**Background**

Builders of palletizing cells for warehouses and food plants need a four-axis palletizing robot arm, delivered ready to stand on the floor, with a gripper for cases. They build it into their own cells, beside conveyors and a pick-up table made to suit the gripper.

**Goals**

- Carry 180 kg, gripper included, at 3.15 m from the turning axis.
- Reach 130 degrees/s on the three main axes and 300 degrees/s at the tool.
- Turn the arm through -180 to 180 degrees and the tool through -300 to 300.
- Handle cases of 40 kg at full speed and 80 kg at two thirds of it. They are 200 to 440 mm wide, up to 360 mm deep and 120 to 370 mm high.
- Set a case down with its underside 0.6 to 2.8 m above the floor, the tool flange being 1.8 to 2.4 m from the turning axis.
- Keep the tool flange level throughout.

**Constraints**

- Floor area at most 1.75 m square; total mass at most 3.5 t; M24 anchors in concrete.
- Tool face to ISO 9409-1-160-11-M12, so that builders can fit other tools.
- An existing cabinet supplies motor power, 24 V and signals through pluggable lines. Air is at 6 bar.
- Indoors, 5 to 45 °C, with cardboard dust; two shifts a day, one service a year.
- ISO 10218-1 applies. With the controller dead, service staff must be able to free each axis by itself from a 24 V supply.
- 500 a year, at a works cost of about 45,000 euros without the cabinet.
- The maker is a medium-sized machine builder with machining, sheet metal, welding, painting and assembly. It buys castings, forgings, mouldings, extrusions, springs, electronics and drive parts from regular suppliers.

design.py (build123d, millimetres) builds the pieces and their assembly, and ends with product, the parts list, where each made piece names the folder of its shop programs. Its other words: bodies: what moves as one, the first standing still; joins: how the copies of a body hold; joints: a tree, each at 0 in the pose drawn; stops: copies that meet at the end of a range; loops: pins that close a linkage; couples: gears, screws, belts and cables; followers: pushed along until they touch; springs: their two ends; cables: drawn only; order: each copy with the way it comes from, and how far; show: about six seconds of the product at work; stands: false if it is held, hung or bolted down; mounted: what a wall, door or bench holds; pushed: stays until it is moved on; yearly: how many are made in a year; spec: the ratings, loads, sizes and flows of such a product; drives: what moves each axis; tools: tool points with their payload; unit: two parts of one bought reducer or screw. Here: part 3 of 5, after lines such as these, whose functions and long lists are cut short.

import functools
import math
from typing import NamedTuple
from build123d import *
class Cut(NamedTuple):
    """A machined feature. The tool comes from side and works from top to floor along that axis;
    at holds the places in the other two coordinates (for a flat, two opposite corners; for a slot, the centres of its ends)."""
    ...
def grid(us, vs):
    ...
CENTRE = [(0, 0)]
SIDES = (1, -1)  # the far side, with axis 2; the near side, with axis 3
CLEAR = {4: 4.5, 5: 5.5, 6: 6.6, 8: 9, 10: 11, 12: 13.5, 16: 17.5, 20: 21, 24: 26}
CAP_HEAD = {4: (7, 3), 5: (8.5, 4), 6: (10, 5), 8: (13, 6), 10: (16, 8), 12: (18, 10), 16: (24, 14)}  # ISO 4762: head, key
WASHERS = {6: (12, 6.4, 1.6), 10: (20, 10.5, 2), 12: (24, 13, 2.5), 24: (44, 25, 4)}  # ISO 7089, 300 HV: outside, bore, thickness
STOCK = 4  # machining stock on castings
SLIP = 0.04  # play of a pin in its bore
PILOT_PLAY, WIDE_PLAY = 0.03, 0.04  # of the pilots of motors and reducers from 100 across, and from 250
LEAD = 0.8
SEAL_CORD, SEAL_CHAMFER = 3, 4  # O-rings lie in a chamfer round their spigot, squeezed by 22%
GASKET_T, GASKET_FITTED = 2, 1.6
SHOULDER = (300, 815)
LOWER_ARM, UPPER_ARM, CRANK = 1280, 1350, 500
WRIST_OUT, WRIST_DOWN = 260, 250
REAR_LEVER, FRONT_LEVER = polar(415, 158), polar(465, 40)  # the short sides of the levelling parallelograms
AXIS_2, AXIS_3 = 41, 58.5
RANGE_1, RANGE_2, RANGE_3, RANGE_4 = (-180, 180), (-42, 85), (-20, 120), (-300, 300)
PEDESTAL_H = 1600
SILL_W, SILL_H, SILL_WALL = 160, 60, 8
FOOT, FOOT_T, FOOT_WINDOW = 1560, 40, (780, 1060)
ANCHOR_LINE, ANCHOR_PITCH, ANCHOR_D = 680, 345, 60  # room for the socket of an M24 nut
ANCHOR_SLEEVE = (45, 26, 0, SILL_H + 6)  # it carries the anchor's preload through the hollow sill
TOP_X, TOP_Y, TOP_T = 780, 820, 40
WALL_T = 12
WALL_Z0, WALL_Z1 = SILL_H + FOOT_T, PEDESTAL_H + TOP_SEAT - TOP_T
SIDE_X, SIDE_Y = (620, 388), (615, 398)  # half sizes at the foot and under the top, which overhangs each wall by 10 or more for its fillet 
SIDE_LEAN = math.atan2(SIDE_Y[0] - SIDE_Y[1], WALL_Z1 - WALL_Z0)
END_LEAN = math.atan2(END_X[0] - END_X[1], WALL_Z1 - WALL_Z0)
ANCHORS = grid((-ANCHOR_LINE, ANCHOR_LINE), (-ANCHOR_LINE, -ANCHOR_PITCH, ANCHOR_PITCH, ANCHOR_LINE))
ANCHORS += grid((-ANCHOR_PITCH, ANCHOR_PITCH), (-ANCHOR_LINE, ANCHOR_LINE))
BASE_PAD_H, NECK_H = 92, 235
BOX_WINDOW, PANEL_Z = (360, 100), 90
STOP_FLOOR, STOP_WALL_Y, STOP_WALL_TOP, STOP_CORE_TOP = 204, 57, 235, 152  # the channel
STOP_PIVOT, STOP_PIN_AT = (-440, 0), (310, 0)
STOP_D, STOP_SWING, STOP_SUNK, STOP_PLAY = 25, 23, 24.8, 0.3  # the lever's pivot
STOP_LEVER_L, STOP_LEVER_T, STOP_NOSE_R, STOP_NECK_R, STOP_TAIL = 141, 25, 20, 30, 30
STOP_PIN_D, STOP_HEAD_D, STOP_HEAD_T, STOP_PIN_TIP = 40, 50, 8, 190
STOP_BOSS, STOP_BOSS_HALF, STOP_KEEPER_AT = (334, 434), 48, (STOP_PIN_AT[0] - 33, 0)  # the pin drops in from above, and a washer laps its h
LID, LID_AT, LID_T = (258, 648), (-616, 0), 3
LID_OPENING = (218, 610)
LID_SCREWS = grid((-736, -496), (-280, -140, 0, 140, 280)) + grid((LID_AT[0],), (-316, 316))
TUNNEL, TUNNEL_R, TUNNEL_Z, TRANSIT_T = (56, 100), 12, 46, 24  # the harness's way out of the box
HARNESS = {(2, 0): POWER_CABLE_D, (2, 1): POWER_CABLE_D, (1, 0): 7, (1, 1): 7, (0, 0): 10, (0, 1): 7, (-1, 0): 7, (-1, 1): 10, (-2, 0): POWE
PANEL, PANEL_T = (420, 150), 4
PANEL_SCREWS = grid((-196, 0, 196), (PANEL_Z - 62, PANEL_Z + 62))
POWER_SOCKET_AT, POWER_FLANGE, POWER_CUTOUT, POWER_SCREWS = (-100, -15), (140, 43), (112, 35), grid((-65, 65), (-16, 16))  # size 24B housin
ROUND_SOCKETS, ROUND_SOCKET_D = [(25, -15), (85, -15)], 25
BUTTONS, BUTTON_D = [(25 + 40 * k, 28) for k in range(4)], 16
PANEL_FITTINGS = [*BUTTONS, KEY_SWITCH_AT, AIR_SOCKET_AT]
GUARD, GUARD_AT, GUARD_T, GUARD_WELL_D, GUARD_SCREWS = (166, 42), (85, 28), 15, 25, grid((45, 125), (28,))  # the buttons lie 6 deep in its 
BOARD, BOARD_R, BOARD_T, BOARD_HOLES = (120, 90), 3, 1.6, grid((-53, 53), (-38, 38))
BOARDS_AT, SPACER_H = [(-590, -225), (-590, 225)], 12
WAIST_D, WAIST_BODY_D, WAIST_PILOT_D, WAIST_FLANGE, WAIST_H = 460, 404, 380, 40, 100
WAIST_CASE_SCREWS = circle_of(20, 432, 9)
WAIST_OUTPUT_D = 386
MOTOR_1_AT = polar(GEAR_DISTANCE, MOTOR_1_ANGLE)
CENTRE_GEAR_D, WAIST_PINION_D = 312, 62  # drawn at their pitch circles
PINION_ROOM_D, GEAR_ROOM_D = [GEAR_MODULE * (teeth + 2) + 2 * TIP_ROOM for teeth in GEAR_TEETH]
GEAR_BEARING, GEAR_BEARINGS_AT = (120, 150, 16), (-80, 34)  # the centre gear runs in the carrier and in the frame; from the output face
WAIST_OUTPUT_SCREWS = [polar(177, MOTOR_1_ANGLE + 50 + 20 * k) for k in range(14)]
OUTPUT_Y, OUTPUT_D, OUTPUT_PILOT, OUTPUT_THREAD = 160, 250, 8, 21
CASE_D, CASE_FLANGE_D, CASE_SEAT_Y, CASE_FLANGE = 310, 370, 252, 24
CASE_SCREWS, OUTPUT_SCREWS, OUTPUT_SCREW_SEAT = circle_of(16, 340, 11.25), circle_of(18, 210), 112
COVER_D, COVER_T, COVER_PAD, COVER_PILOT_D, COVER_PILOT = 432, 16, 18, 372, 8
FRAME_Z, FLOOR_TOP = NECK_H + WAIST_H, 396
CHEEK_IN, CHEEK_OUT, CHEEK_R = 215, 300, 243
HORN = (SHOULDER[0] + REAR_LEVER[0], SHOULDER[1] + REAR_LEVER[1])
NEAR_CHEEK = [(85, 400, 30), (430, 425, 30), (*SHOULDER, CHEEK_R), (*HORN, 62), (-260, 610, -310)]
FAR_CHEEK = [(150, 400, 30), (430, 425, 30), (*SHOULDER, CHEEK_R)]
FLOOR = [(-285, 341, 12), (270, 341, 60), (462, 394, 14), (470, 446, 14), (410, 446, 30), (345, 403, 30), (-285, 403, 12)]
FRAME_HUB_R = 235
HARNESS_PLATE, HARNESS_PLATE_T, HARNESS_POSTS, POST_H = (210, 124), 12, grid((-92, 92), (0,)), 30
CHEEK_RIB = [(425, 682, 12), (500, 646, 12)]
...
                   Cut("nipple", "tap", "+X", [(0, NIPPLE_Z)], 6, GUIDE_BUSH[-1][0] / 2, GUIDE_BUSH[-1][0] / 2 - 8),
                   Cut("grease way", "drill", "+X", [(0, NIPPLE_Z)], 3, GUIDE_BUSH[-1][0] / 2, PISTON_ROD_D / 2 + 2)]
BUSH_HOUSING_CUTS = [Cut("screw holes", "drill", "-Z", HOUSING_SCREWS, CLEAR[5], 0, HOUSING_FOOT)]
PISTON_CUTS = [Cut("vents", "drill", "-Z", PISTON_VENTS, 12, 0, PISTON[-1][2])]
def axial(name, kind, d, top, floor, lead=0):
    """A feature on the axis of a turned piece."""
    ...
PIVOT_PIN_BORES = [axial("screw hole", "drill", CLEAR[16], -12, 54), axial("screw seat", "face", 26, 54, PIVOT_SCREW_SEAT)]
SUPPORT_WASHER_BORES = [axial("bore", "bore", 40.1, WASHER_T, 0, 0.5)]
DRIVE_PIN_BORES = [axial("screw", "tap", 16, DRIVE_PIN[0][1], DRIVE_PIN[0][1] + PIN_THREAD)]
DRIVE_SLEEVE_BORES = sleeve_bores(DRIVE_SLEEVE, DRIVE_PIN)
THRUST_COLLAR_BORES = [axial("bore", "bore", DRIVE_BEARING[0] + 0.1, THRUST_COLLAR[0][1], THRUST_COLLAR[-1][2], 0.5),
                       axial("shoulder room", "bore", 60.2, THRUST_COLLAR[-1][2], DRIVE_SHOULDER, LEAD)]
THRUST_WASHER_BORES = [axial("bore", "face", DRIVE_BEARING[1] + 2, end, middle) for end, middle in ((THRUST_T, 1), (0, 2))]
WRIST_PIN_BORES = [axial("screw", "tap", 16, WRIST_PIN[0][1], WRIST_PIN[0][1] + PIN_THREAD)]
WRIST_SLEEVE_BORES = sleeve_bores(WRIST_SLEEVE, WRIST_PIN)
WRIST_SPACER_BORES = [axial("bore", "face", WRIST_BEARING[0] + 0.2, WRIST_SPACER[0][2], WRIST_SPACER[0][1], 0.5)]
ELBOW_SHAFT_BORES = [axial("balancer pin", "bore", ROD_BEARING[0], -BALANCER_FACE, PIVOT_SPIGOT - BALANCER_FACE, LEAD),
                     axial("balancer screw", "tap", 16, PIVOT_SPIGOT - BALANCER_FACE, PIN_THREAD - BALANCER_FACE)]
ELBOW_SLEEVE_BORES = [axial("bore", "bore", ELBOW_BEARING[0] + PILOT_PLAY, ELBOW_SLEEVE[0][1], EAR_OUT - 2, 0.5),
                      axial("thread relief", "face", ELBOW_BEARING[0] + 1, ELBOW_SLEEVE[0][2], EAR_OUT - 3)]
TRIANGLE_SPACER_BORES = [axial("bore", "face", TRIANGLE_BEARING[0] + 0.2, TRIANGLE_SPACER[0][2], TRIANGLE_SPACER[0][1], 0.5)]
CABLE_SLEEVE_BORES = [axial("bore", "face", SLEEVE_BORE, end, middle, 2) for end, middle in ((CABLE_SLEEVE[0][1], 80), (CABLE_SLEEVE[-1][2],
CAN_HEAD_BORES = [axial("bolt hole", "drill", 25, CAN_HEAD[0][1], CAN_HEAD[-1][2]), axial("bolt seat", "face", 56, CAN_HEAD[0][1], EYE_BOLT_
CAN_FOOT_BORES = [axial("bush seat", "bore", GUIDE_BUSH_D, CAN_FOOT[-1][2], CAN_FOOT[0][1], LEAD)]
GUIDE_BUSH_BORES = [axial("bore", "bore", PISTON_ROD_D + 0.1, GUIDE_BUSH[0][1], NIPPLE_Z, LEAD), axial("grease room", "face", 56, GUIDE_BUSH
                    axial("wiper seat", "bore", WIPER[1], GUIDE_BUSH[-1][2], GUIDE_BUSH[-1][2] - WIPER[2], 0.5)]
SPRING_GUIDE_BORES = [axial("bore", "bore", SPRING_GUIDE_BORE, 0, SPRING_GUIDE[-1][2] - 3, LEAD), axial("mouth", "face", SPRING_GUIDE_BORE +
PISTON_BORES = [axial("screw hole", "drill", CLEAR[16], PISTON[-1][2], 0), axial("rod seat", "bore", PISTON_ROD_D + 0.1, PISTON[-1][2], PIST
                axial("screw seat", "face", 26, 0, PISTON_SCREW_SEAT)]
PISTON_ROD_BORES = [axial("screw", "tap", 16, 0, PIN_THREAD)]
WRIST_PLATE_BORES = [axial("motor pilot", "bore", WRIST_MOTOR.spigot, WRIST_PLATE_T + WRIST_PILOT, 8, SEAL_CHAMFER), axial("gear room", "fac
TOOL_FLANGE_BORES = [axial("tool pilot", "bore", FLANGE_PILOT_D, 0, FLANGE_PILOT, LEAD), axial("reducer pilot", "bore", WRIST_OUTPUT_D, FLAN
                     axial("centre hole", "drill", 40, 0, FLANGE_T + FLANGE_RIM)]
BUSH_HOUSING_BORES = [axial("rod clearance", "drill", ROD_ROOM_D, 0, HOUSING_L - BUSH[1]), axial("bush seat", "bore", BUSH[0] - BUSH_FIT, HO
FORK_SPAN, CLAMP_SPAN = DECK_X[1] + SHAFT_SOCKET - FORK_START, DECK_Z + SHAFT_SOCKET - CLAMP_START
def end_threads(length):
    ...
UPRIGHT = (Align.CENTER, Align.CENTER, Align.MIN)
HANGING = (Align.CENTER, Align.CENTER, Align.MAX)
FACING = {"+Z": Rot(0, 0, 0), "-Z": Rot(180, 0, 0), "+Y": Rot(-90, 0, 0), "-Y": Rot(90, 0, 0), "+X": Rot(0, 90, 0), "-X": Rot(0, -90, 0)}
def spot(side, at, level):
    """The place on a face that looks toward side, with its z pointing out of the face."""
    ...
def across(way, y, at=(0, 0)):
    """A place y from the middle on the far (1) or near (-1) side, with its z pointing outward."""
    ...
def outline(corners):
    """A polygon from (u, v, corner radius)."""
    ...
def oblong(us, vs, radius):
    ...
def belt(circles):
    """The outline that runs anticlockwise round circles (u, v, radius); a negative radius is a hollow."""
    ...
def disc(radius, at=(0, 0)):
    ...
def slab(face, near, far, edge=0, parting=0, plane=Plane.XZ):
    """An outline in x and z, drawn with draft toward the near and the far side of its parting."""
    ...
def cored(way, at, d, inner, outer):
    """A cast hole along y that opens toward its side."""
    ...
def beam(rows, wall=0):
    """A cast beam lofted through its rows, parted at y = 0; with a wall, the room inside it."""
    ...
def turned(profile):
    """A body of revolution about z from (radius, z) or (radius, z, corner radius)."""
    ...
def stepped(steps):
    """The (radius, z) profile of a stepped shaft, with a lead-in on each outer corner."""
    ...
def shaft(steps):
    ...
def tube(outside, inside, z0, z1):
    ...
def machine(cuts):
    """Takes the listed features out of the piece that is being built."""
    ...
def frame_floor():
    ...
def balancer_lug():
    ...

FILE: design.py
def buffer_block(span, angle, way, side):
    """The block at one end of a buffer, on the far (1) or near (-1) cheek. The core forms it, so it needs no draft."""
    outer, thickness, drawn_in = BUFFER_BLOCK
    corners = [(span[0] - 3, 0, 3), (outer, 0, 3), (outer - drawn_in, thickness, 8), (span[0] - drawn_in + 3, thickness, 8)]
    face = Pos(*SHOULDER) * Rot(0, 0, angle) * outline([(u, way * (BUFFER_H / 2 + v), r) for u, v, r in corners[::way]])
    start = BUFFER_Y - BUFFER_W / 2
    with BuildPart(mode=Mode.PRIVATE) as block:
        extrude(Plane.XZ.offset(-side * start) * face, POCKET_Y + 2 - start, dir=(0, side, 0))
    return block.part


def cheek_facet(way):
    a, b, c = [Vector(x, way * y, z) for x, y, z in CHEEK_TAPER]
    return Plane(a, z_dir=(b - a).cross(c - a) * way)


def frame_gear_room():
    face, pilot, room = FRAME_Z - 6 - STOCK, WAIST_OUTPUT_D / 2 - STOCK, GEAR_ROOM_D / 2 - STOCK
    with BuildPart() as gear_room:
        add(turned([(0, face - 40), (FRAME_HUB_R, face - 40), (FRAME_HUB_R, face), (pilot, face), (pilot, FRAME_Z - STOCK), (room, FRAME_Z - STOCK),
                    (room, FRAME_Z + 34, 4), (83, FRAME_Z + 34), (83, FRAME_Z + 28.5), (56, FRAME_Z + 28.5), (56, FLOOR_TOP + 20), (0, FLOOR_TOP + 20)]))
        with Locations((*MOTOR_1_AT, FRAME_Z + 6)):
            Cylinder(PINION_ROOM_D / 2 - STOCK, FLOOR_TOP + 20 - FRAME_Z, align=UPRIGHT)
        add(frame_room(), mode=Mode.SUBTRACT)
    return gear_room.part


def cheek_heel(cheek):
    """The blend between a cheek's rear foot and the floor."""
    x, z, r = cheek[0]
    with BuildSketch(mode=Mode.PRIVATE) as heel:
        add([belt(cheek), outline(FLOOR)])
        fillet(heel.vertices().sort_by_distance((x - r, z, 0))[0], FOOT_BLEND)
        with Locations((x - r, z)):
            Rectangle(4 * FOOT_BLEND, 4 * FOOT_BLEND, mode=Mode.INTERSECT)
    return heel.face()


@functools.cache
def frame_body():
    with BuildPart() as body:
        add(slab(belt(NEAR_CHEEK), CHEEK_OUT - 2, 0, 16))
        add(slab(belt(FAR_CHEEK), 0, CHEEK_OUT - 2, 16))
        add(slab(disc(COVER_D / 2 + 6, SHOULDER), CHEEK_OUT + STOCK, CHEEK_OUT + STOCK))
        add(slab(disc(BOSS_R, HORN), -REAR_FACE + STOCK - CHEEK_IN, 0, parting=-CHEEK_IN))
        add(balancer_lug())
        add(frame_floor())
        add(slab(cheek_heel(NEAR_CHEEK), HEEL_Y, 0))
        add(slab(cheek_heel(FAR_CHEEK), 0, HEEL_Y))
        for way in SIDES:
            split(bisect_by=cheek_facet(way))
            add(cored(way, LEAD_HOLE, 46, POCKET_Y - 12, CHEEK_OUT), mode=Mode.SUBTRACT)
            add(slab(oblong((LIFTING_FACE + 1.5, LIFTING_FACE + 60), LIFTING_SEAT, 8), *(CHEEK_OUT - LIFTING_FLOOR - 2, 0)[::way], parting=way * CHEEK_OUT), mode=Mode.SUBTRACT)
            add(cored(way, SHOULDER, CASE_D - 3 * STOCK, CHEEK_IN - 5, CHEEK_OUT), mode=Mode.SUBTRACT)
            add(cored(way, SHOULDER, COVER_PILOT_D - 3 * STOCK, CASE_SEAT_Y + STOCK, CHEEK_OUT + 10), mode=Mode.SUBTRACT)
    return body.part


def cheek_pocket(cheek):
    """The hollow inside a cheek's rim. A cheek's first two corners are its rear and its front foot."""
    feet = [(x + way * (CHEEK_FOOT + POCKET_CORNER_R - r), POCKET_CORNER_Z, POCKET_CORNER_R) for way, (x, _, r) in zip(SIDES, cheek)]
    return belt(feet + [(x, z, r - CHEEK_RIM) for x, z, r in cheek[2:]])

@functools.cache
def frame_room():
    with BuildPart() as room:
        add(slab(cheek_pocket(NEAR_CHEEK), POCKET_Y, 0, 8))
        add(slab(cheek_pocket(FAR_CHEEK), 0, POCKET_Y, 8))
        add(slab(disc(CHEEK_RING_R, SHOULDER), CHEEK_OUT, CHEEK_OUT), mode=Mode.SUBTRACT)
        for way in SIDES:
            split(bisect_by=cheek_facet(way).offset(24))
        add(slab(disc(34, HORN), -REAR_FACE - 58, 0, 10))
        add(slab(outline(CHEEK_GAP), CHEEK_IN, CHEEK_IN, FOOT_BLEND))
        add(frame_floor(), mode=Mode.SUBTRACT)
        with Locations((*STOP_PIN_AT, STOP_BOSS[0] - 40)):
            Cylinder(STOP_PIN_D / 2 - STOCK, STOP_BOSS[1] - STOP_BOSS[0] + 50, align=UPRIGHT)
        add(slab(belt(CHEEK_RIB), 60, 0, 5, parting=POCKET_Y + 2), mode=Mode.SUBTRACT)
        for way, angle, end in zip(SIDES, DAMPER_ANGLES, RANGE_3):
            add(buffer_block(DAMPER_SPAN, angle, -way, 1), mode=Mode.SUBTRACT)
            add(buffer_block(CRANK_BUFFER_SPAN, 180 - end + way * (CRANK_BUFFER_ANGLE + OVERRUN), way, -1), mode=Mode.SUBTRACT)
        for way, (y, radius) in zip(SIDES, HOMING_EARS):
            ear, height = Pos(*SHOULDER) * oblong((radius, CHEEK_R + 20), (-HOMING_EAR_W / 2, HOMING_EAR_W / 2), 6), CHEEK_IN + 16 - y
            add(slab(ear, *(height, 0)[::way], 3, parting=way * (CHEEK_IN + 2)), mode=Mode.SUBTRACT)
    return room.part


def make_frame():
    with BuildPart() as frame:
        add(frame_body())
        add([frame_room(), frame_gear_room()], mode=Mode.SUBTRACT)
        machine(FRAME_CUTS)
    return frame.part


@functools.cache
def gear_cover_body():
    return turned([(60, -COVER_PILOT), (COVER_D / 2 + 1, -COVER_PILOT), (COVER_D / 2, COVER_T, 4), (174, COVER_T), (170, COVER_PAD + STOCK), (61.5, COVER_PAD + STOCK)])


def make_gear_cover():
    with BuildPart() as cover:
        add(gear_cover_body())
        machine(GEAR_COVER_CUTS)
    return cover.part


@functools.cache
def lower_arm_body():
    elbow = (LOWER_ARM, 0)
    with BuildPart() as body:
        add(beam(LOWER_ROWS))
        add(slab(disc(ROOT_R), ROOT_Y, ROOT_Y, 4))
        add(slab(disc(DRUM_R), 0, OUTPUT_Y + OUTPUT_PILOT + STOCK))
        flanks = [(*buffer_end(radius, LUG_ANGLE - way * LUG_TURN, way), 7) for way in SIDES for radius in DAMPER_SPAN[::way]]
        add(slab(outline(flanks), 0, LUG_END + STOCK - ROOT_GAP + 2, 3, parting=ROOT_GAP - 2))
        add(slab(Rot(0, 0, LUG_ANGLE) * oblong(*LUG_NECK, 6), 0, OUTPUT_Y + 4 - ROOT_GAP, parting=ROOT_GAP - 2))
        add(slab(belt(ROOT_RIB), ROOT_Y, ROOT_Y, 4))
        add(slab(disc(EAR_R, elbow), EAR_OUT + STOCK, EAR_OUT + STOCK, 7))
        for (x, _), seat in zip(BUMPERS, BUMPER_SEAT):
            add(slab(oblong((x - 32, x + 32), (-8, seat + 6), 12), 96, 96, 6))
        add(cored(-1, (0, 0), CRANK_SEAT_CORE, ROOT_GAP - 5, ROOT_Y + 5), mode=Mode.SUBTRACT)
        add(cored(1, (0, 0), 118, ROOT_GAP - 5, OUTPUT_Y + 20), mode=Mode.SUBTRACT)
        for way in SIDES:
            add(cored(way, elbow, 58, EAR_IN - 5, EAR_OUT + 10), mode=Mode.SUBTRACT)
    return body.part


@functools.cache
def lower_arm_room():
    with BuildPart() as room:
        add(beam(LOWER_ROWS, LOWER_WALL))
        extrude(outline([(100, -60, 0), (330, -125, 0), (930, -125, 0), (1200, -55, 0), (1200, 55, 0), (930, 125, 0), (330, 125, 0), (100, 60, 0)]), 300, both=True, mode=Mode.INTERSECT)
        add(slab(outline(ROOT_OPENING), ROOT_GAP, ROOT_GAP, 60))
        add(slab(outline(ELBOW_OPENING), EAR_IN, EAR_IN, 70))
        add(slab(disc(128), 0, 118, 12))
        add(slab(disc(MOUTH_BEAD_R, MOUTH_BEAD), ROOT_Y, ROOT_Y), mode=Mode.SUBTRACT)
    return room.part


def make_lower_arm():
    with BuildPart() as arm:
        add(lower_arm_body())
        add(lower_arm_room(), mode=Mode.SUBTRACT)
        machine(LOWER_ARM_CUTS)
    return arm.part


@functools.cache
def crank_body():
    with BuildPart() as body:
        add(slab(outline(CRANK_PLAN), CRANK_HALF + 5, CRANK_HALF + 5, plane=Plane.XY))
        extrude(Plane.XZ * belt([(-CRANK, 0, CRANK_HALF), (0, 0, CRANK_HALF)]), 250, both=True, mode=Mode.INTERSECT)
        foot, top, root = CRANK_HORN_X
        seat = [buffer_end(radius + over, 180 - CRANK_BUFFER_ANGLE, 1) for radius, over in zip(CRANK_BUFFER_SPAN, (-16, 3))]
        horn = [(root, seat[0][1], 0), (*seat[0], 0), (*seat[1], 4), (top, seat[1][1], 10), (foot, CRANK_HALF - 6, 0)]
        horns = extrude(Plane.XZ * outline(horn + [(x, -z, r) for x, z, r in horn[::-1]]), CRANK_RIM, mode=Mode.PRIVATE)
        add(slab(oblong((foot + 2, root + 20), CRANK_HORN_Y, 5), 100, 100, plane=Plane.XY) & horns)
        for radius, face in ((57, CRANK_JOURNAL_Y - 5), (CRANK_R, CRANK_IN)):
            faces = slab(oblong((-220, 220), (-250, -face), 10), 220, 220, plane=Plane.XY)
            add(faces & across(-1, 0) * Rot(0, 0, 80) * Solid.make_cylinder(radius, CRANK_RIM + STOCK))
    return body.part


@functools.cache
def crank_rooms():
    cup = across(-1, 0) * turned([(0, 60), (26, 60), (26, OUTPUT_Y + OUTPUT_PILOT), (162, OUTPUT_Y + OUTPUT_PILOT, 4), (162, CRANK_RIM + STOCK),
                                  (CRANK_R, CRANK_RIM + STOCK), (CRANK_R, 270), (0, 270)])
    with BuildPart() as gap:
        add(slab(outline(CRANK_GAP), PRONG_IN, PRONG_IN, 7))
        add(slab(belt(CRANK_CORE), CRANK_CORE_HALF, CRANK_CORE_HALF, 10, plane=Plane.XY))
    return [cup, gap.part]


def make_crank():
    with BuildPart() as crank:
        add(crank_body())
        add(crank_rooms(), mode=Mode.SUBTRACT)
        machine(CRANK_CUTS)
    return crank.part


def tip_lip():
    return slab(disc(*TIP_LIP), 36, 36, 4)


@functools.cache
def upper_arm_body():
    wrist = (UPPER_ARM, 0)
    with BuildPart() as body:
        add(beam(UPPER_ROWS))
        add(slab(belt(ELBOW_CHEEK), ELBOW_HUB_Y - 1, ELBOW_HUB_Y - 1, 5))
        add(slab(disc(68), ELBOW_HUB_Y + STOCK, ELBOW_HUB_Y + STOCK))
        add(slab(disc(TAIL_R, (-CRANK, 0)), 80, 80, 3))
        add(slab(disc(TIP_R, wrist), TIP_Y + STOCK, TIP_Y + STOCK, 6))
        add(tip_lip())
        for way in SIDES:
            add(cored(way, (0, 0), 80, 0, ELBOW_HUB_Y + 10), mode=Mode.SUBTRACT)
            add(cored(way, wrist, 46, 0, TIP_Y + 10), mode=Mode.SUBTRACT)
    return body.part


@functools.cache
def upper_arm_room():
    with BuildPart() as room:
        add(beam(UPPER_ROWS, UPPER_WALL))
        add(slab(oblong((-392, 1270), (-100, 400), 20), 100, 100), mode=Mode.INTERSECT)
        add(slab(outline(ELBOW_WAY), ELBOW_GAP, ELBOW_GAP, 10))
        add(slab(disc(ELBOW_TUBE_R), ELBOW_HUB_Y, ELBOW_HUB_Y), mode=Mode.SUBTRACT)
        add(slab(disc(*ELBOW_LIP), ELBOW_HUB_Y, ELBOW_HUB_Y), mode=Mode.SUBTRACT)
        add(slab(oblong(*TIP_WAY, 15), 28, 28, 8))
        add([slab(disc(TIP_R + 1, (UPPER_ARM, 0)), TIP_Y, TIP_Y), tip_lip()], mode=Mode.SUBTRACT)
        for ends in ARM_SLOTS:
            add(slab(belt([(*end, ARM_SLOT_R) for end in ends]), 110, 110))
        add(slab(outline(TAIL_GAP), PRONG_IN, PRONG_IN, 5))
    return room.part


def make_upper_arm():
    with BuildPart() as arm:
        add(upper_arm_body())
        add(upper_arm_room(), mode=Mode.SUBTRACT)
        machine(UPPER_ARM_CUTS)
    return arm.part


@functools.cache
def drive_rod_body():
    deep, wide = DRIVE_SHANK[0] / 2, DRIVE_SHANK[1] / 2
    flank = [(20, 56, 4), (130, deep, 200), (LOWER_ARM - 130, deep, 200), (LOWER_ARM - 20, 56, 4)]
    with BuildPart() as body:
        add(slab(outline([(x, -z, max(r, 14)) for x, z, r in flank] + [(x, z, max(r, 14)) for x, z, r in flank[::-1]]), wide - 2, wide - 2, 10))
        for eye, hole in zip(DRIVE_ROD_EYES, DRIVE_ROD_HOLES):
            add(slab(disc(DRIVE_PAD_R, hole), DRIVE_EYE_Y, DRIVE_EYE_Y, 2))
            add(slab(disc(DRIVE_EYE_R, eye), DRIVE_EYE_Y, DRIVE_EYE_Y, 3))
            for way in SIDES:
                add(cored(way, eye, 70, 0, DRIVE_EYE_Y + 5), mode=Mode.SUBTRACT)
    return body.part


def make_drive_rod():
    with BuildPart() as rod:
        add(drive_rod_body())
        split(bisect_by=Plane.YZ.offset(0.7 - DRIVE_EYE_R))  # where the gate is ground off
        machine(DRIVE_ROD_CUTS)
    return rod.part


def triangle_band(corners):
    """A section across the triangle's plate, drawn along its folds."""
    with BuildPart(mode=Mode.PRIVATE) as band:
        extrude(Rot(0, -TRIANGLE_TILT, 0) * outline(corners), 500, both=True)
    return band.part


@functools.cache
def triangle_body():
    half, mid = TRIANGLE_T / 2, TRIANGLE_PARTING
    faces = [[(u - way * 4, y + way * half, r) for (u, y), r in zip(TRIANGLE_CRANK, (0, 20, 20, 0))] for way in (-1, 1)]
    with BuildPart() as body:
        add(slab(belt(TRIANGLE), 110, 110, parting=mid))
        add(triangle_band(faces[0] + faces[1][::-1]), mode=Mode.INTERSECT)
        for panel, (_, y) in zip(TRIANGLE_PANELS, TRIANGLE_CRANK[1:]):
            add(slab(outline(panel), 0, TRIANGLE_PANEL_DEPTH + 1, 3, parting=y - half - 1), mode=Mode.SUBTRACT)
        add(slab(disc(TRIANGLE_HUB_R), mid - TRIANGLE_HUB[1] + STOCK, TRIANGLE_HUB[0] + STOCK - mid, parting=mid))
        add(slab(belt(TRIANGLE_LOBE), mid - TRIANGLE_HUB[1] + 3, 30, 3, parting=mid))
        back = TRIANGLE_CRANK[0][1] + half + 2
        add(slab(disc(BOSS_R, REAR_LEVER), back - REAR_FACE + STOCK, 0, parting=back))
        add(slab(disc(BOSS_R, FRONT_LEVER), 20, 26 + STOCK, 3, parting=FRONT_FACE - 26))
        add(slab(belt([(52, -6, 13), (FRONT_LEVER[0] - 4, FRONT_LEVER[1] - 34, 13)]), 22, 20, 6, parting=FRONT_FACE - 22))  # rib
        with BuildSketch(Plane.XZ.offset(-mid)):
            with Locations(TRIANGLE_SLOT_AT):
                RectangleRounded(*TRIANGLE_SLOT, 14, rotation=TRIANGLE_TILT)
        extrude(amount=80, both=True, taper=-2, mode=Mode.SUBTRACT)
    return body.part


def triangle_room():
    return across(-1, 100) * Solid.make_cylinder(31, 220)


def make_triangle():
    with BuildPart() as triangle:
        add(triangle_body())
        add(triangle_room(), mode=Mode.SUBTRACT)
        machine(TRIANGLE_CUTS)
    return triangle.part


@functools.cache
def tilt_body():
    low, high = TILT_DRUM
    with BuildPart() as body:
        add(slab(belt(TILT_NEAR), TILT_OUT - 1, 0, 10))
        add(slab(belt(TILT_FAR), 0, TILT_OUT - 1, 10))
        add(slab(disc(30, FRONT_LEVER), TILT_OUT + STOCK, 0))
        add(slab(outline(TILT_PANEL), 0, 8, 4, parting=-TILT_OUT - 1), mode=Mode.SUBTRACT)
        faces = slab(oblong((-140, 140), (low - 5.5, high + 3), 10), TILT_DRUM_R - 4, TILT_DRUM_R - 4)  # flats to rest on
        add(Pos(WRIST_OUT, 0, 0) * (faces & turned([(0, low - 10), (TILT_DRUM_R, low - 10), (TILT_DRUM_R, high + 4, 10), (0, high + 4)])))
    return body.part


@functools.cache
def tilt_room():
    half = WRIST_MOTOR.flange / 2 + MOTOR_WAY_ROOM
    with BuildPart() as room:
        add(slab(outline(TILT_ROOM), TILT_IN, TILT_IN, 4))
        add(slab(oblong((WRIST_OUT - half, WRIST_OUT + half), (-220, 0), 36), half, half, MOTOR_WAY_R))  # the motor's way in
    return room.part


def make_tilt_housing():
    with BuildPart() as housing:
        add(tilt_body())
        add(tilt_room(), mode=Mode.SUBTRACT)
        machine(TILT_CUTS)
    return housing.part


@functools.cache
def rod_eye_body():
    end = EYE_NECK + STOCK
    with BuildPart() as body:
        add(slab(belt([(0, 0, EYE_R), (62, 0, 21)]), EYE_W / 2, EYE_W / 2, 8))
        add(FACING["+X"] * turned([(0, 50), (ROD_D / 2, 50), (EYE_NECK_D / 2, EYE_SOCKET - 8), (EYE_NECK_D / 2, end - 1), (0, end)]))
        for way in SIDES:
            add(cored(way, (0, 0), 46, 0, EYE_W), mode=Mode.SUBTRACT)
    return body.part


def make_rod_eye():
    with BuildPart() as eye:
        add(rod_eye_body())
        machine(ROD_EYE_CUTS)
    return eye.part


def make_balancer_eye():
    with BuildPart() as eye:
        add(balancer_eye_body())
        machine(BALANCER_EYE_CUTS)
    return eye.part


@functools.cache
def balancer_eye_body():
    with BuildPart() as body:
        add(slab(belt([(0, 0, EYE_R), (BALANCER_NECK - 4, -22, 8), (BALANCER_NECK - 4, 22, 8)]), EYE_W / 2, EYE_W / 2, 5))
        for way in SIDES:
            add(cored(way, (0, 0), 46, 0, EYE_W), mode=Mode.SUBTRACT)
    return body.part


# Pedestal

def plate(face, thickness, holes=(), windows=(), cuts=(), plane=Plane.XY):
    """A flat piece cut from plate; holes are (places, diameter)."""
    with BuildPart() as piece:
        with BuildSketch(plane):
            add(face)
            for places, d in holes:
                with Locations(*places):
                    Circle(d / 2, mode=Mode.SUBTRACT)
            for window in windows:
                add(window, mode=Mode.SUBTRACT)
        extrude(amount=thickness)
        machine(cuts)
    return piece.part


def centred(size, radius, at=(0, 0)):
    return oblong((at[0] - size[0] / 2, at[0] + size[0] / 2), (at[1] - size[1] / 2, at[1] + size[1] / 2), radius)


def trapezium(bottom, top, height):
    return outline([(-bottom, 0, 0), (bottom, 0, 0), (top, height, 0), (-top, height, 0)])


def wall_height(lean):
    return (WALL_Z1 - WALL_Z0 - WALL_T * math.sin(lean)) / math.cos(lean)


def make_sill():
    half = FOOT / 2
    with BuildPart() as sill:
        with BuildSketch(Plane.YZ):
            RectangleRounded(SILL_W, SILL_H, 12)
            RectangleRounded(SILL_W - 2 * SILL_WALL, SILL_H - 2 * SILL_WALL, 12 - SILL_WALL, mode=Mode.SUBTRACT)
        extrude(amount=half, both=True)
        extrude(Pos(0, -SILL_W / 2 - 1) * trapezium(half + 1, half - SILL_W - 1, SILL_W + 2), SILL_H, both=True, mode=Mode.INTERSECT)
        machine(SILL_CUTS)
    return sill.part


def make_anchor_sleeve():
    outside, bore, _, height = ANCHOR_SLEEVE
    return plate(disc(outside / 2), height, [(CENTRE, bore)])


def make_foot_plate():
    return plate(centred((FOOT, FOOT), 30), FOOT_T, [(ANCHORS, ANCHOR_D)], [centred(FOOT_WINDOW, 60)], FOOT_CUTS)


def make_side_wall():
    return plate(trapezium(*SIDE_X, wall_height(SIDE_LEAN)), WALL_T)


def make_end_wall():
    inside = WALL_T / math.cos(SIDE_LEAN) - WALL_T * math.sin(SIDE_LEAN) * math.tan(SIDE_LEAN) + 0.1
    return plate(trapezium(SIDE_Y[0] - inside, SIDE_Y[1] - inside, wall_height(END_LEAN)), WALL_T)


def make_top_plate():
    return plate(centred((TOP_X, TOP_Y), 10), TOP_T, [(CENTRE, 400)], cuts=PEDESTAL_TOP_CUTS)


# Sheet

def make_box_lid():
    return plate(centred(LID, 16, LID_AT), LID_T, [(LID_SCREWS, CLEAR[6])])


def make_lid_gasket():
    return plate(centred(LID, 16, LID_AT), GASKET_T, [(LID_SCREWS, CLEAR[6])], [centred(LID_OPENING, 14, LID_AT)])


def make_harness_plate():
    return plate(centred(HARNESS_PLATE, 40), HARNESS_PLATE_T, [(HARNESS_POSTS, CLEAR[8])], [centred(TUNNEL, TUNNEL_R)])


def make_connector_plate():
    holes = [(about((0, -PANEL_Z), PANEL_SCREWS), CLEAR[6]), (ROUND_SOCKETS, ROUND_SOCKET_D + 0.3), (PANEL_FITTINGS, BUTTON_D + 0.3)]
    return plate(centred(PANEL, 8), PANEL_T, holes, [centred(POWER_CUTOUT, 3, POWER_SOCKET_AT)], PANEL_CUTS)


def make_button_guard():
    return plate(centred(GUARD, 8, GUARD_AT), GUARD_T, cuts=GUARD_CUTS)


def make_panel_gasket():
    return plate(centred(PANEL, 8), GASKET_T, [(about((0, -PANEL_Z), PANEL_SCREWS), 7)], [centred(BOX_WINDOW, 12)])


def folded(path, thickness, radius):
    """The section of a bent sheet whose outside runs clockwise along path."""
    points = [Vector(point) for point in path]
    normals = [(b - a).normalized().cross(Vector(0, 0, 1)) for a, b in zip(points, points[1:])]
    inside = [p + (a + b) * (thickness / (1 + a.dot(b))) for p, a, b in zip(points, normals[:1] + normals, normals + normals[-1:])]
    bent = [0, *[1] * (len(path) - 2), 0]
    return outline([(p.X, p.Y, k * (radius + thickness)) for p, k in zip(points, bent)] + [(p.X, p.Y, k * radius) for p, k in zip(inside[::-1], bent)])


def hood_slots(ridge=0, middle=0):
    return [centred((length, HOOD_SLOT_W), 3, (ridge + down, middle + y)) for y, down, length in HOOD_SLOTS]


def make_hood():
    with BuildPart() as hood:
        extrude(Plane.XZ * folded(HOOD, HOOD_T, HOOD_R), DECK_Y + SIDE_T, both=True)
        ridge, brow = [Vector(x, 0, z) for x, z in HOOD[2:4]]
        with BuildSketch(Plane(ridge, x_dir=brow - ridge, z_dir=(brow - ridge).cross(Vector(0, 1, 0)))):
            add(hood_slots())
        extrude(amount=2 * HOOD_T, both=True, mode=Mode.SUBTRACT)
    return hood.part


def make_hood_end():
    corners = [(HOOD[0][0], -20, 3), *[(*point, HOOD_R + HOOD_T) for point in HOOD[1:-1]], (*HOOD[-1], 0), (HOOD[-1][0] - 8, -20, 3)]
    return plate(outline(corners), HOOD_T, [(HOOD_SCREWS, CLEAR[5])], plane=Plane.XZ)


def make_hose_bracket():
    with BuildPart() as bracket:
        section = folded(BRACKET, BRACKET_T, BRACKET_T)
        extrude(Plane.XY.offset(BRACKET_Z[0]) * section, BRACKET_Z[1] - BRACKET_Z[0], dir=(0, 0, 1))
        with Locations(*[spot("+Y", at, -TILT_IN) for at in BRACKET_SCREWS]):
            Cylinder(CLEAR[8] / 2, 4 * BRACKET_T, mode=Mode.SUBTRACT)
        for at, d in BRACKET_HOLES:
            with Locations(spot("+X", at, BRACKET_X[1])):
                Cylinder(d / 2, 4 * BRACKET_T, mode=Mode.SUBTRACT)
    return bracket.part


def make_hose_stay():
    with BuildPart() as stay:
        with BuildLine():
            FilletPolyline((-STAY_THREAD, 0), (STAY_OUT, 0), (STAY_OUT, STAY_LEG), radius=STAY_R)
        with BuildSketch(Plane.YZ.offset(-STAY_THREAD)):
            Circle(STAY_D / 2)
        sweep()
    return stay.part


def make_board():
    return plate(centred(BOARD, BOARD_R), BOARD_T, [(BOARD_HOLES, 4.3)])


# Sawn and turned pieces

def rod_tube(centres):
    with BuildPart() as rod:
        with BuildSketch(Plane.YZ.offset(EYE_SOCKET)):
            Circle(ROD_D / 2)
            Circle(ROD_D / 2 - ROD_WALL, mode=Mode.SUBTRACT)
        extrude(amount=centres - 2 * EYE_SOCKET)
    return rod.part


def make_lower_rod():
    return rod_tube(LOWER_ARM)


def make_upper_rod():
    return rod_tube(UPPER_ARM)


def make_balancer_can():
    with BuildPart() as can:
        with BuildSketch(Plane.XY.offset(CAN[0])):
            Circle(CAN_D / 2)
            Circle(CAN_BORE / 2, mode=Mode.SUBTRACT)
        extrude(amount=CAN[1] - CAN[0])
    return can.part


def make_can_flange():
    return plate(disc(CAN_FLANGE_D / 2), CAN_FLANGE_T, [(CENTRE, CAN_D + 0.3)], cuts=CAN_FLANGE_CUTS)


def lathe_piece(steps, cuts=()):
    with BuildPart() as piece:
        with BuildSketch(Plane.XZ):
            Polygon((0, steps[0][1]), *stepped(steps), (0, steps[-1][2]), align=None)
        revolve(axis=Axis.Z)
        machine(cuts)
    return piece.part


def make_pivot_pin():
    return lathe_piece(PIVOT_PIN, PIVOT_PIN_BORES)


def make_support_washer():
    return lathe_piece(SUPPORT_WASHER, SUPPORT_WASHER_BORES)


def make_drive_pin():
    return lathe_piece(DRIVE_PIN, DRIVE_PIN_BORES)


def make_drive_sleeve():
    return lathe_piece(DRIVE_SLEEVE, DRIVE_SLEEVE_BORES)

def make_thrust_collar():
    return lathe_piece(THRUST_COLLAR, THRUST_COLLAR_BORES)


def make_thrust_washer():
    return lathe_piece(THRUST_WASHER, THRUST_WASHER_BORES)


def make_wrist_pin():
    return lathe_piece(WRIST_PIN, WRIST_PIN_BORES)


def make_wrist_sleeve():
    return lathe_piece(WRIST_SLEEVE, WRIST_SLEEVE_BORES)


def make_wrist_spacer():
    return lathe_piece(WRIST_SPACER, WRIST_SPACER_BORES)


def make_elbow_shaft():
    with BuildPart() as piece:
        add(lathe_piece(ELBOW_SHAFT, ELBOW_SHAFT_BORES))
        fillet(piece.edges().filter_by(GeomType.CIRCLE).sort_by_distance((0, 0, TRIANGLE_BEARINGS_AT[0]))[0], TRIANGLE_SEAT_R)
    return piece.part


def make_elbow_sleeve():
    return lathe_piece(ELBOW_SLEEVE, ELBOW_SLEEVE_BORES)


def make_triangle_spacer():
    return lathe_piece(TRIANGLE_SPACER, TRIANGLE_SPACER_BORES)


def make_triangle_cap():
    return lathe_piece(TRIANGLE_CAP)


def make_stop_pin():
    return lathe_piece(STOP_PIN)


def make_cable_sleeve():
    return lathe_piece(CABLE_SLEEVE, CABLE_SLEEVE_BORES)


def make_can_head():
    return lathe_piece(CAN_HEAD, CAN_HEAD_BORES + CAN_HEAD_CUTS)


def make_can_foot():
    return lathe_piece(CAN_FOOT, CAN_FOOT_BORES + CAN_FOOT_CUTS)


def make_guide_bush():
    return lathe_piece(GUIDE_BUSH, GUIDE_BUSH_BORES + GUIDE_BUSH_CUTS)


def make_spring_guide():
    return lathe_piece(SPRING_GUIDE, SPRING_GUIDE_BORES)


def make_piston():
    with BuildPart() as piston:
        add(lathe_piece(PISTON, PISTON_BORES + PISTON_CUTS))
        add(tube(CAN_BORE, *PISTON_GROOVE), mode=Mode.SUBTRACT)
    return piston.part


def make_piston_rod():
    return lathe_piece(PISTON_ROD, PISTON_ROD_BORES)


def make_wrist_plate():
    return lathe_piece(WRIST_PLATE, WRIST_PLATE_BORES + WRIST_PLATE_CUTS)


def make_tool_flange():
    return lathe_piece(TOOL_FLANGE, TOOL_FLANGE_BORES + TOOL_FLANGE_CUTS)


def make_stop_lever():
    """At each end of its swing one flank lies flat on the channel's wall."""
    swing, v = math.radians(STOP_SWING), STOP_NOSE_R + STOP_NECK_R
    u = (STOP_WALL_Y + STOP_NECK_R - v * math.cos(swing)) / math.sin(swing)
    pear = belt([(0, 0, STOP_WALL_Y - STOP_PLAY), (u, -v, -STOP_NECK_R), (STOP_LEVER_L, 0, STOP_NOSE_R), (u, v, -STOP_NECK_R)])
    return plate(pear, STOP_LEVER_T, windows=[oblong((-STOP_WALL_Y, -STOP_TAIL), (-STOP_WALL_Y, STOP_WALL_Y), 0)], cuts=STOP_LEVER_CUTS)


# Gripper

def make_adapter():
    with BuildPart() as adapter:
        with BuildSketch(Plane.XY.offset(-ADAPTER_T)):
            Rectangle(*ADAPTER)
        extrude(amount=ADAPTER_T + ADAPTER_PILOT)
        machine(ADAPTER_CUTS)
    return adapter.part


def make_deck():
    return plate(oblong(DECK_X, (-DECK_Y, DECK_Y), 0), DECK_T, [(TOOL_SCREWS, HEAD_ROOM_D)], windows=[centred(size, 15, at) for at, size in DECK_WINDOWS], cuts=DECK_CUTS)


def make_side_frame():
    windows = [outline(window) for window in SIDE_WINDOWS] + [centred(SIDE_SLOT[::-1], 4, at) for at in SIDE_SLOTS]
    return plate(outline(SIDE_FRAME), SIDE_T, windows=windows, cuts=SIDE_FRAME_CUTS, plane=Plane.XZ)


def make_guide_cover():
    holes = [(GUIDE_COVER_SCREWS, CLEAR[5]), ([KNOB_AT], CLEAR[8]), (SIDE_SCREWS[-2:], 13)]
    return plate(outline(GUIDE_COVER), TRIM_T, holes, [outline(window) for window in SIDE_WINDOWS[-2:]], plane=Plane.XZ)


def make_skid_rail():
    return plate(oblong(*SKID_RAIL, 4), TRIM_T, [(SKID_SCREWS, CLEAR[5])], plane=Plane.XZ)


def make_stripper_grid():
    slots = [oblong((y - GRID_SLOT_W / 2, y + GRID_SLOT_W / 2), zs, 3) for y in TINE_YS for zs in GRID_SLOTS]
    return plate(oblong((-DECK_Y, DECK_Y), (GRIPPER_FOOT, -ADAPTER_T), 0), BAR_T, windows=slots, cuts=GRID_CUTS, plane=Plane.YZ)


def make_rear_bar():
    return plate(oblong((-DECK_Y, DECK_Y), (GRIPPER_FOOT, REAR_BAR_TOP), 0), BAR_T, cuts=REAR_BAR_CUTS, plane=Plane.YZ)


def make_middle_bar():
    return plate(centred((MID_BAR_W, 2 * DECK_Y), 0, (CLAMP_X, 0)), BAR_T, cuts=MID_BAR_CUTS)


def comb(length, beams=(0,), windows=(), sink=0):
    spine = beams[-1] + COMB_SPINE
    corners = [(0, TINE_YS[-1] + TINE_W / 2, 3), (0, TINE_YS[0] - TINE_W / 2, 3)]
    for y in TINE_YS:
        corners += [(length, y - TINE_W / 2, 6), (length, y + TINE_W / 2, 6), (spine, y + TINE_W / 2, 6), (spine, y + TINE_PITCH - TINE_W / 2, 6)]
    screws = Cut("comb screws", "drill", "-Z", grid([x + COMB_SPINE / 2 for x in beams], COMB_SCREW_YS), CLEAR[8], 0, COMB_T, lead=sink)
    return plate(outline(corners[:-2]), COMB_T, windows=[oblong(*window, 6) for window in windows], cuts=[screws])


def make_fork_comb():
    return comb(FORK_TIP - FORK_X, FORK_BEAMS, SPINE_WINDOWS, 4.5)


def make_clamp_comb():
    return comb(CLAMP_TIP - (CLAMP_X + CLAMP_LIP - COMB_SPINE))


def make_clamp_pad():
    return plate(centred(CLAMP_PAD, CLAMP_PAD_R), CLAMP_PAD_T)


def make_fork_beam():
    return plate(centred((BEAM_W, BEAM_L), 0), BEAM_T, cuts=FORK_BEAM_CUTS)


def make_clamp_beam():
    return plate(oblong((CLAMP_LIP - CLAMP_BEAM_W, CLAMP_LIP), (-BEAM_L / 2, BEAM_L / 2), 0), BEAM_T, cuts=CLAMP_BEAM_CUTS)


def make_bush_housing():
    return lathe_piece(BUSH_HOUSING, BUSH_HOUSING_BORES + BUSH_HOUSING_CUTS)


def guide_rod(length):
    with BuildPart() as rod:
        Cylinder(GUIDE_D / 2, length, align=UPRIGHT)
        machine(end_threads(length))
    return rod.part


def make_fork_guide():
    return guide_rod(FORK_SPAN)


def make_clamp_guide():
    return guide_rod(CLAMP_SPAN)


# Standard parts

@functools.cache
def make_cap_screw(d, length):
    head, key = CAP_HEAD[d]
    with BuildPart() as screw:
        add(turned([(0, -length), (d / 2 - 0.6, -length), (d / 2, 0.6 - length), (d / 2, 0), (head / 2, 0), (head / 2, 0.9 * d), (0.44 * head, d), (0, d)]))
        with BuildSketch(Plane.XY.offset(d)):
            RegularPolygon(key / 2, 6, major_radius=False)
        extrude(amount=-0.55 * d, mode=Mode.SUBTRACT)
    return screw.part


@functools.cache
def make_countersunk_screw(d, length):
    with BuildPart() as screw:
        add(turned([(0, -length), (d / 2, -length), (d / 2, -0.62 * d), (1.12 * d, 0), (0, 0)]))
        with BuildSketch():
            RegularPolygon(0.31 * d, 6, major_radius=False)
        extrude(amount=-0.4 * d, mode=Mode.SUBTRACT)
    return screw.part


def hexagon(flats, height, bore=0):
    with BuildPart(mode=Mode.PRIVATE) as nut:
        with BuildSketch():
            RegularPolygon(flats / 2, 6, major_radius=False)
            if bore:
                Circle(bore / 2, mode=Mode.SUBTRACT)
        extrude(amount=height)
    return nut.part


def make_hexagon_bolt(d, length):
    with BuildPart() as bolt:
        add(hexagon(1.5 * d, 0.625 * d))
        Cylinder(d / 2, length, align=HANGING)
    return bolt.part


def make_washer(d):
    outside, bore, thickness = WASHERS[d]
    return tube(outside, bore, 0, thickness)


def make_lip_seal(bore, outside, width):
    return tube(outside, bore + SLIP, 0, width)


def make_split_ring(outside, inside, start, end, gap):
    with BuildPart() as split:
        add(tube(outside, inside, start, end))
        with Locations((outside / 2, 0, (start + end) / 2)):
            Box(20, gap, end - start + 2, mode=Mode.SUBTRACT)
    return split.part


def make_grease_nipple():
    with BuildPart() as nipple:
        add(hexagon(7, 3))
        add(turned([(0, -5.5), (3, -5.5), (3, 3), (2.3, 5), (3.25, 7.5), (2, 10), (0, 10)]))
    return nipple.part


def make_breather():
    with BuildPart() as breather:
        add(hexagon(17, 7))
        Cylinder(6, 10, align=HANGING)
        Hole(3.5)
    return breather.part


def make_lock_nut(d, outside, height):
    with BuildPart() as nut:
        add(tube(outside, d, 0, height))
        with PolarLocations(outside / 2, 4):
            Box(6, 7, 2 * height, mode=Mode.SUBTRACT)
    return nut.part


def make_o_ring(bore):
    with BuildPart() as ring:
        Torus((bore + SEAL_CORD) / 2, SEAL_CORD / 2)
    return ring.part


def socket_plug(steps, key):
    with BuildPart() as plug:
        add(shaft(steps))
        add(Pos(0, 0, steps[-1][2] - 6) * hexagon(key, 6), mode=Mode.SUBTRACT)
    return plug.part


def make_spacer():
    with BuildPart() as spacer:
        add(hexagon(7, SPACER_H))
        Cylinder(2, 6, align=HANGING)
        machine(SPACER_THREAD)
    return spacer.part


@functools.cache
def make_inner_ring(bore, outside, width, proud=0, corner=0):
    mid, start, end = (bore + outside) / 4, -proud, width + proud
    return turned([(bore / 2, start, corner), (mid - 1, start), (mid - 1, 4), (mid + 2, 4), (mid + 2, width - 4), (mid - 1, width - 4), (mid - 1, end), (bore / 2, end, corner)])


@functools.cache
def make_outer_ring(bore, outside, width):
    mid, lip = (bore + outside) / 4, 3.97
    return turned([(mid + 1, 0), (outside / 2, 0), (outside / 2, width), (mid + 1, width), (mid + 1, width - lip), (mid + 2.02, width - lip), (mid + 2.02, lip), (mid + 1, lip)])


# Servo motors: insides

def motor_section(motor, wall=0):
    with BuildSketch(mode=Mode.PRIVATE) as section:
        Rectangle(motor.body - 2 * wall, motor.body - 2 * wall)
        across_corners = motor.pcd - CAP_HEAD[motor.screw][0] - 6 - 2 * wall
        Rectangle(across_corners, across_corners, rotation=45, mode=Mode.INTERSECT)
        fillet(section.vertices(), 14)
    return section.face()


def motor_stack(motor):
    """The parts in a motor's housing: (outside, inside, from, to)."""
    journal, (rotor, start, end) = motor.shaft + 3, motor.rotor
    return {"stator": (motor.body - 16, rotor + 2, start, end), "brake": motor.brake, "bearing": (2 * journal + 2, journal + SLIP, 0, 17), "resolver": motor.resolver}


@functools.cache
def make_motor_housing(motor):
    with BuildPart() as housing:
        with BuildSketch():
            Rectangle(motor.flange, motor.flange)
            Circle(motor.pcd / 2 + 1.25 * motor.screw, mode=Mode.INTERSECT)
            with PolarLocations(motor.pcd / 2, 4, 45):
                Circle(CLEAR[motor.screw] / 2, mode=Mode.SUBTRACT)
        extrude(amount=motor.flange_t)
        extrude(motor_section(motor, 3), motor.length / 4)  # the end shield is a step narrower than the stator's jacket
        extrude(Pos(0, 0, motor.length / 4) * motor_section(motor), 0.75 * motor.length)
        add(shaft([(motor.spigot - PILOT_PLAY, -8, 2)]))
        seat, room, tail, end = motor.shaft + 4, motor.body / 2 - 8, motor.tail[0] / 2 + 2, motor.length
        add(turned([(0, -8), (seat / 2 + 0.5, -8), (seat / 2 + 0.5, 2), (seat, 2), (seat, 19), (room, 19), (room, end - 22), (seat, end - 22), (seat, end - 4), (tail, end - 4), (tail, end), (0, end)]), mode=Mode.SUBTRACT)
    return housing.part


def motor_sockets(motor):
    """Where the power and the resolver plug sit on the cover."""
    return [spot("-X", (y, motor.length + motor.cover / 2 - 2), -motor.body / 2) for y in (-15, 15)]


@functools.cache
def make_motor_cover(motor):
    with BuildPart() as cover:
        extrude(Pos(0, 0, motor.length) * motor_section(motor), motor.cover)
        fillet(cover.faces().sort_by(Axis.Z)[-1].edges(), 8)
        chamfer(cover.faces().sort_by(Axis.Z)[0].edges(), 1)
        extrude(Pos(0, 0, motor.length) * motor_section(motor, 5), motor.cover - 5, mode=Mode.SUBTRACT)
        with Locations(*motor_sockets(motor)):
            Cylinder(12, PLUG_L, align=UPRIGHT)
        with Locations((0, 0, motor.length + motor.cover)):
            with PolarLocations(motor.body / 2 - 12, 4, 45):
                Cylinder(4.5, 2.5, align=UPRIGHT)
    return cover.part


@functools.cache
def make_motor_rotor(motor):
    (_, start, end), (tail, tip) = motor.rotor, motor.tail
    journal = motor.shaft + 3
    with BuildPart() as rotor:
        add(shaft([(motor.shaft, -SHAFT_OUT, -10), (journal, -10, start), motor.rotor, (journal, end, motor.length - 4.1), (tail, motor.length - 4.1, tip)]))
        with Locations((motor.shaft / 2, 0, -28)):
            Box(6, 8, 28)
    return rotor.part


@functools.cache
def make_motor_part(motor, name):
    return tube(*motor_stack(motor)[name])


@functools.cache
def make_input_gear(motor, d, length):
    with BuildPart() as gear:
        add(shaft([(d, -length, -length + 26), (motor.shaft + 14, -length + 26, -10)]))
        Cylinder(motor.shaft / 2, SHAFT_OUT + 1, align=HANGING, mode=Mode.SUBTRACT)
        with Locations((motor.shaft / 2, 0, 0)):
            Box(6.4, 8, SHAFT_OUT, align=HANGING, mode=Mode.SUBTRACT)
    return gear.part



WAIST_THREADS = [Cut("frame screws", "tap through", "+Z", WAIST_OUTPUT_SCREWS, 16, WAIST_H, 74)]
WRIST_THREADS = [Cut("flange screws", "tap", "-Z", FLANGE_SCREWS, 10, 0, 20)]
SPACER_THREAD = [axial("board screw", "tap", 4, SPACER_H, 3)]
PLUG_L = 8


def reducer_case(steps, bore, seats, holes, d):
    with BuildPart() as case:
        add(shaft(steps))
        Hole(bore / 2 - 5)
        for low, high in seats:  # for the main bearings and for the lip seal
            add(tube(bore, bore - 12, low, high), mode=Mode.SUBTRACT)
        with Locations(*holes):
            Hole(CLEAR[d] / 2)
    return case.part


def collared(d, start, low, high, end):
    """A carrier's journal, with the collar that stands between its two main bearings."""
    return [(d, start, low + SLIP), (d + 14, low + SLIP, high - SLIP), (d, high - SLIP, end)]


def make_waist_case():
    return reducer_case([(WAIST_PILOT_D - WIDE_PLAY, -5, 0), (WAIST_D, 0, WAIST_FLANGE), (WAIST_BODY_D, WAIST_FLANGE, 72)], 350, [(4, 60), (62, 72)], WAIST_CASE_SCREWS, 12)


def make_waist_carrier():
    return lathe_piece([*collared(300, 2, 26, 38, 74), (WAIST_OUTPUT_D - WIDE_PLAY, 74, WAIST_H)],
                       [axial("hollow shaft", "face", 142, WAIST_H, 0), axial("bearing seat", "face", GEAR_BEARING[1], WAIST_H, WAIST_H + GEAR_BEARINGS_AT[0]), *WAIST_THREADS])


def make_centre_gear():
    (low, high), (journal, _, width) = GEAR_BEARINGS_AT, GEAR_BEARING
    return lathe_piece([(journal - SLIP, low, low + width + SLIP), (130, low + width + SLIP, 1.5), (160, 1.5, 5), (CENTRE_GEAR_D, 5, 29), (130, 29, high), (journal, high, high + width)],
                       [axial("bore", "face", 108, high + width, low)])


@functools.cache
def make_arm_case():
    seat = CASE_SEAT_Y - OUTPUT_Y
    return reducer_case([(CASE_D - WIDE_PLAY, 14, seat), (CASE_FLANGE_D, seat, seat + CASE_FLANGE), (CASE_D, seat + CASE_FLANGE, 128)], 286, [(30, 126), (14, 27)], CASE_SCREWS, 12)


@functools.cache
def make_arm_carrier():
    return lathe_piece([(OUTPUT_D - WIDE_PLAY, 0, 10), *collared(OUTPUT_D - SLIP, 10, 56, 100, 127)],
                       [axial("gear room", "face", 51, 127, 60), Cut("screw seats", "face", "+Z", OUTPUT_SCREWS, 26, 127, OUTPUT_SCREW_SEAT),
                        Cut("screw holes", "drill", "+Z", OUTPUT_SCREWS, CLEAR[16], OUTPUT_SCREW_SEAT, 0)])


def make_wrist_case():
    with BuildPart() as case:
        add(reducer_case([(WRIST_CASE_D, 8, WRIST_FLANGE[0]), (WRIST_FLANGE_D, *WRIST_FLANGE)], 168, [(20, 64), (8, 19)], WRIST_CASE_SCREWS, 8))
        machine([axial("pilot", "bore", WRIST_PILOT_D, WRIST_FLANGE[1], WRIST_FLANGE[1] - WRIST_PILOT - 1, LEAD)])
    return case.part


def make_wrist_carrier():
    return lathe_piece([(WRIST_OUTPUT_D - PILOT_PLAY, 0, 7), *collared(WRIST_OUTPUT_D - SLIP, 7, 34, 50, 66)],
                       [axial("gear room", "face", 41, 66, 26), Cut("grease way", "drill", "+Z", [(-GREASE_OUTLET[0], 0)], 6, 66, 0, slant=OUTLET_TURN), *WRIST_THREADS])


# Other bought units

def make_bulkhead(d, wall, out, back):
    """A round panel fitting without its lock nut; z = 0 is the panel's face."""
    return shaft([(d - 2, -wall - back, -wall - 8), (d, -wall - 8, 0), (d + 8, 0, 4), (d, 4, out)])


def make_buffer(span):
    with BuildPart() as buffer:
        extrude(centred((span[1] - span[0], BUFFER_W), 3), BUFFER_H)
        with Locations(*[(*at, BUFFER_H) for at in BUFFER_SCREWS]):
            CounterBoreHole(CLEAR[8] / 2, BUFFER_WELL_D / 2, BUFFER_H - BUFFER_PLATE)
    return buffer.part


def make_power_socket():
    with BuildPart() as socket:
        extrude(centred(POWER_FLANGE, 5), 4)
        extrude(centred((118, 40), 6), 29)
        extrude(centred((108, 33), 3), -20)
        with Locations(*POWER_SCREWS):
            Hole(CLEAR[4] / 2)
    return socket.part


def make_socket_gasket():
    return plate(centred(POWER_FLANGE, 5), GASKET_T, [(POWER_SCREWS, 3.6)], [centred(POWER_CUTOUT, 3)])


def make_lug_box(size, screw=5):
    with BuildPart() as box:
        extrude(centred(size[:2], 6), size[2])
        fillet(box.faces().sort_by(Axis.Z)[-1].edges(), 3)
        extrude(centred((2 * LUG + 4, size[1] + 4 * LUG), 4), LUG_T)
        with Locations(*lugs((0, 0), size)):
            Hole(CLEAR[screw] / 2)
    return box.part


def make_camera():
    with BuildPart() as camera:
        extrude(Plane.XZ * centred(CAMERA[:2], 4), CAMERA[2], dir=(0, 1, 0))
        extrude(Plane.XZ * oblong((-CAMERA[0] / 2, CAMERA[0] / 2 - 8), CAMERA_FOOT, 4), LUG_T, dir=(0, 1, 0))
        with Locations(FACING["-Y"]):
            Cylinder(18, 6, align=UPRIGHT)
        machine([Cut("screw holes", "drill", "+Y", CAMERA_HOLES, CLEAR[5], LUG_T, 0)])
    return camera.part


def make_hose_fitting():
    wall = disc(22) - disc(FITTING_BORE / 2)
    with BuildPart() as fitting:
        add(lathe_piece([(HOSE_THREAD, -BRACKET_T - 8, 0), (52, 0, FITTING_FOOT)], [axial("bore", "face", FITTING_BORE, FITTING_FOOT, -BRACKET_T - 8)]))
        revolve(Pos(0, 0, FITTING_FOOT) * wall, Axis((FITTING_R, 0, FITTING_FOOT), (0, 1, 0)), FITTING_BEND)
        extrude(FITTING_BENT * wall, FITTING_MOUTH)
    return fitting.part


def ring_thread(bore, d):
    return [Cut("post", "tap", "-Y", CENTRE, d, -bore / 2 - 13 - 2 * d, -bore / 2 - 10)]


def make_guide_ring(bore, d):
    with BuildPart() as ring:
        add(FACING["+X"] * shaft([(bore + 16, -14, 14)]))
        with Locations(FACING["-Y"]):
            Cylinder(d + 1, -ring_thread(bore, d)[0].top, align=UPRIGHT)
        Cylinder(bore / 2, 30, rotation=(0, 90, 0), mode=Mode.SUBTRACT)
        machine(ring_thread(bore, d))
    return ring.part


def harness_at(column, row):
    return (11 - 22 * row, 15 * column)

def make_cable_transit():
    return plate(centred([size + 2 for size in TUNNEL], TUNNEL_R + 1), TRANSIT_T, [([harness_at(*place)], d) for place, d in HARNESS.items()])


def make_cylinder_tube(length):
    return lathe_piece([(CYLINDER_D, 0, length)], end_threads(length))


SLIDER_THREADS = [Cut("beam screws", "tap", "+Z", SLIDER_SCREWS, 6, 0, -13)]


@functools.cache
def make_slider():
    with BuildPart() as slider:
        extrude(centred((SLIDER, SLIDER), 3), -SLIDER_L)
        Hole(CYLINDER_D / 2 + 0.05)
        machine(SLIDER_THREADS)
    return slider.part


# Where the links stand

BASE = Pos(0, 0, PEDESTAL_H)
AT_SHOULDER = BASE * Pos(SHOULDER[0], 0, SHOULDER[1])
LOWER = AT_SHOULDER * Rot(0, AXIS_2 - 90, 0)
AT_ELBOW = Pos((LOWER * Pos(LOWER_ARM, 0, 0)).position)
UPPER = AT_ELBOW * Rot(0, AXIS_3, 0)
AT_WRIST = Pos((UPPER * Pos(UPPER_ARM, 0, 0)).position)
AT_CRANK = AT_SHOULDER * Rot(0, AXIS_3, 0)
DRIVE_PINS = [AT_CRANK * Pos(-CRANK, 0, 0), UPPER * Pos(-CRANK, 0, 0)]
DRIVE_ROD = Pos(DRIVE_PINS[0].position) * Rot(0, AXIS_2 - 90, 0)
TOOL = AT_WRIST * Pos(WRIST_OUT, 0, -WRIST_DOWN)
WAIST = BASE * Pos(0, 0, NECK_H)
ARM_CASES = [AT_SHOULDER * across(way, OUTPUT_Y) for way in SIDES]
ARM_OUTPUTS = [LOWER * across(1, OUTPUT_Y), AT_CRANK * across(-1, OUTPUT_Y)]
GEAR_COVERS = [AT_SHOULDER * across(way, CHEEK_OUT) for way in SIDES]
MAIN_MOTORS = [BASE * Pos(*MOTOR_1_AT, FLOOR_TOP), *[cover * Pos(0, 0, COVER_PAD) * Rot(0, 0, -90 * way) for cover, way in zip(GEAR_COVERS, SIDES)]]
WRIST_DRIVE = TOOL * Pos(0, 0, FLANGE_T)
AT_WRIST_PLATE = WRIST_DRIVE * Pos(0, 0, WRIST_FLANGE[1])
MOTOR_4 = AT_WRIST_PLATE * Pos(0, 0, WRIST_PLATE_T + WRIST_PILOT) * Rot(0, 0, -90)
PIVOTS = [BASE * spot("-Y", HORN, REAR_FACE), AT_ELBOW * spot("-Y", REAR_LEVER, REAR_FACE), AT_ELBOW * spot("+Y", FRONT_LEVER, FRONT_FACE),
          AT_WRIST * spot("-Y", FRONT_LEVER, -TILT_OUT), BASE * spot("+Y", BALANCER_PIN, BALANCER_FACE), AT_ELBOW * spot("+Y", (0, 0), BALANCER_FACE)]
EYE_CENTRES = [(pivot * Pos(0, 0, ROD_PLANE)).position for pivot in PIVOTS]


def eye_place(k):
    """An eye looks along its rod at its partner, with the mouth of its bore toward the boss."""
    along = (EYE_CENTRES[k ^ 1] - EYE_CENTRES[k]).normalized()
    return Plane(EYE_CENTRES[k], x_dir=along, z_dir=along.cross(PIVOTS[k].z_axis.direction)).location


EYES = [eye_place(k) for k in range(6)]
BALANCER = EYES[5] * FACING["+X"]
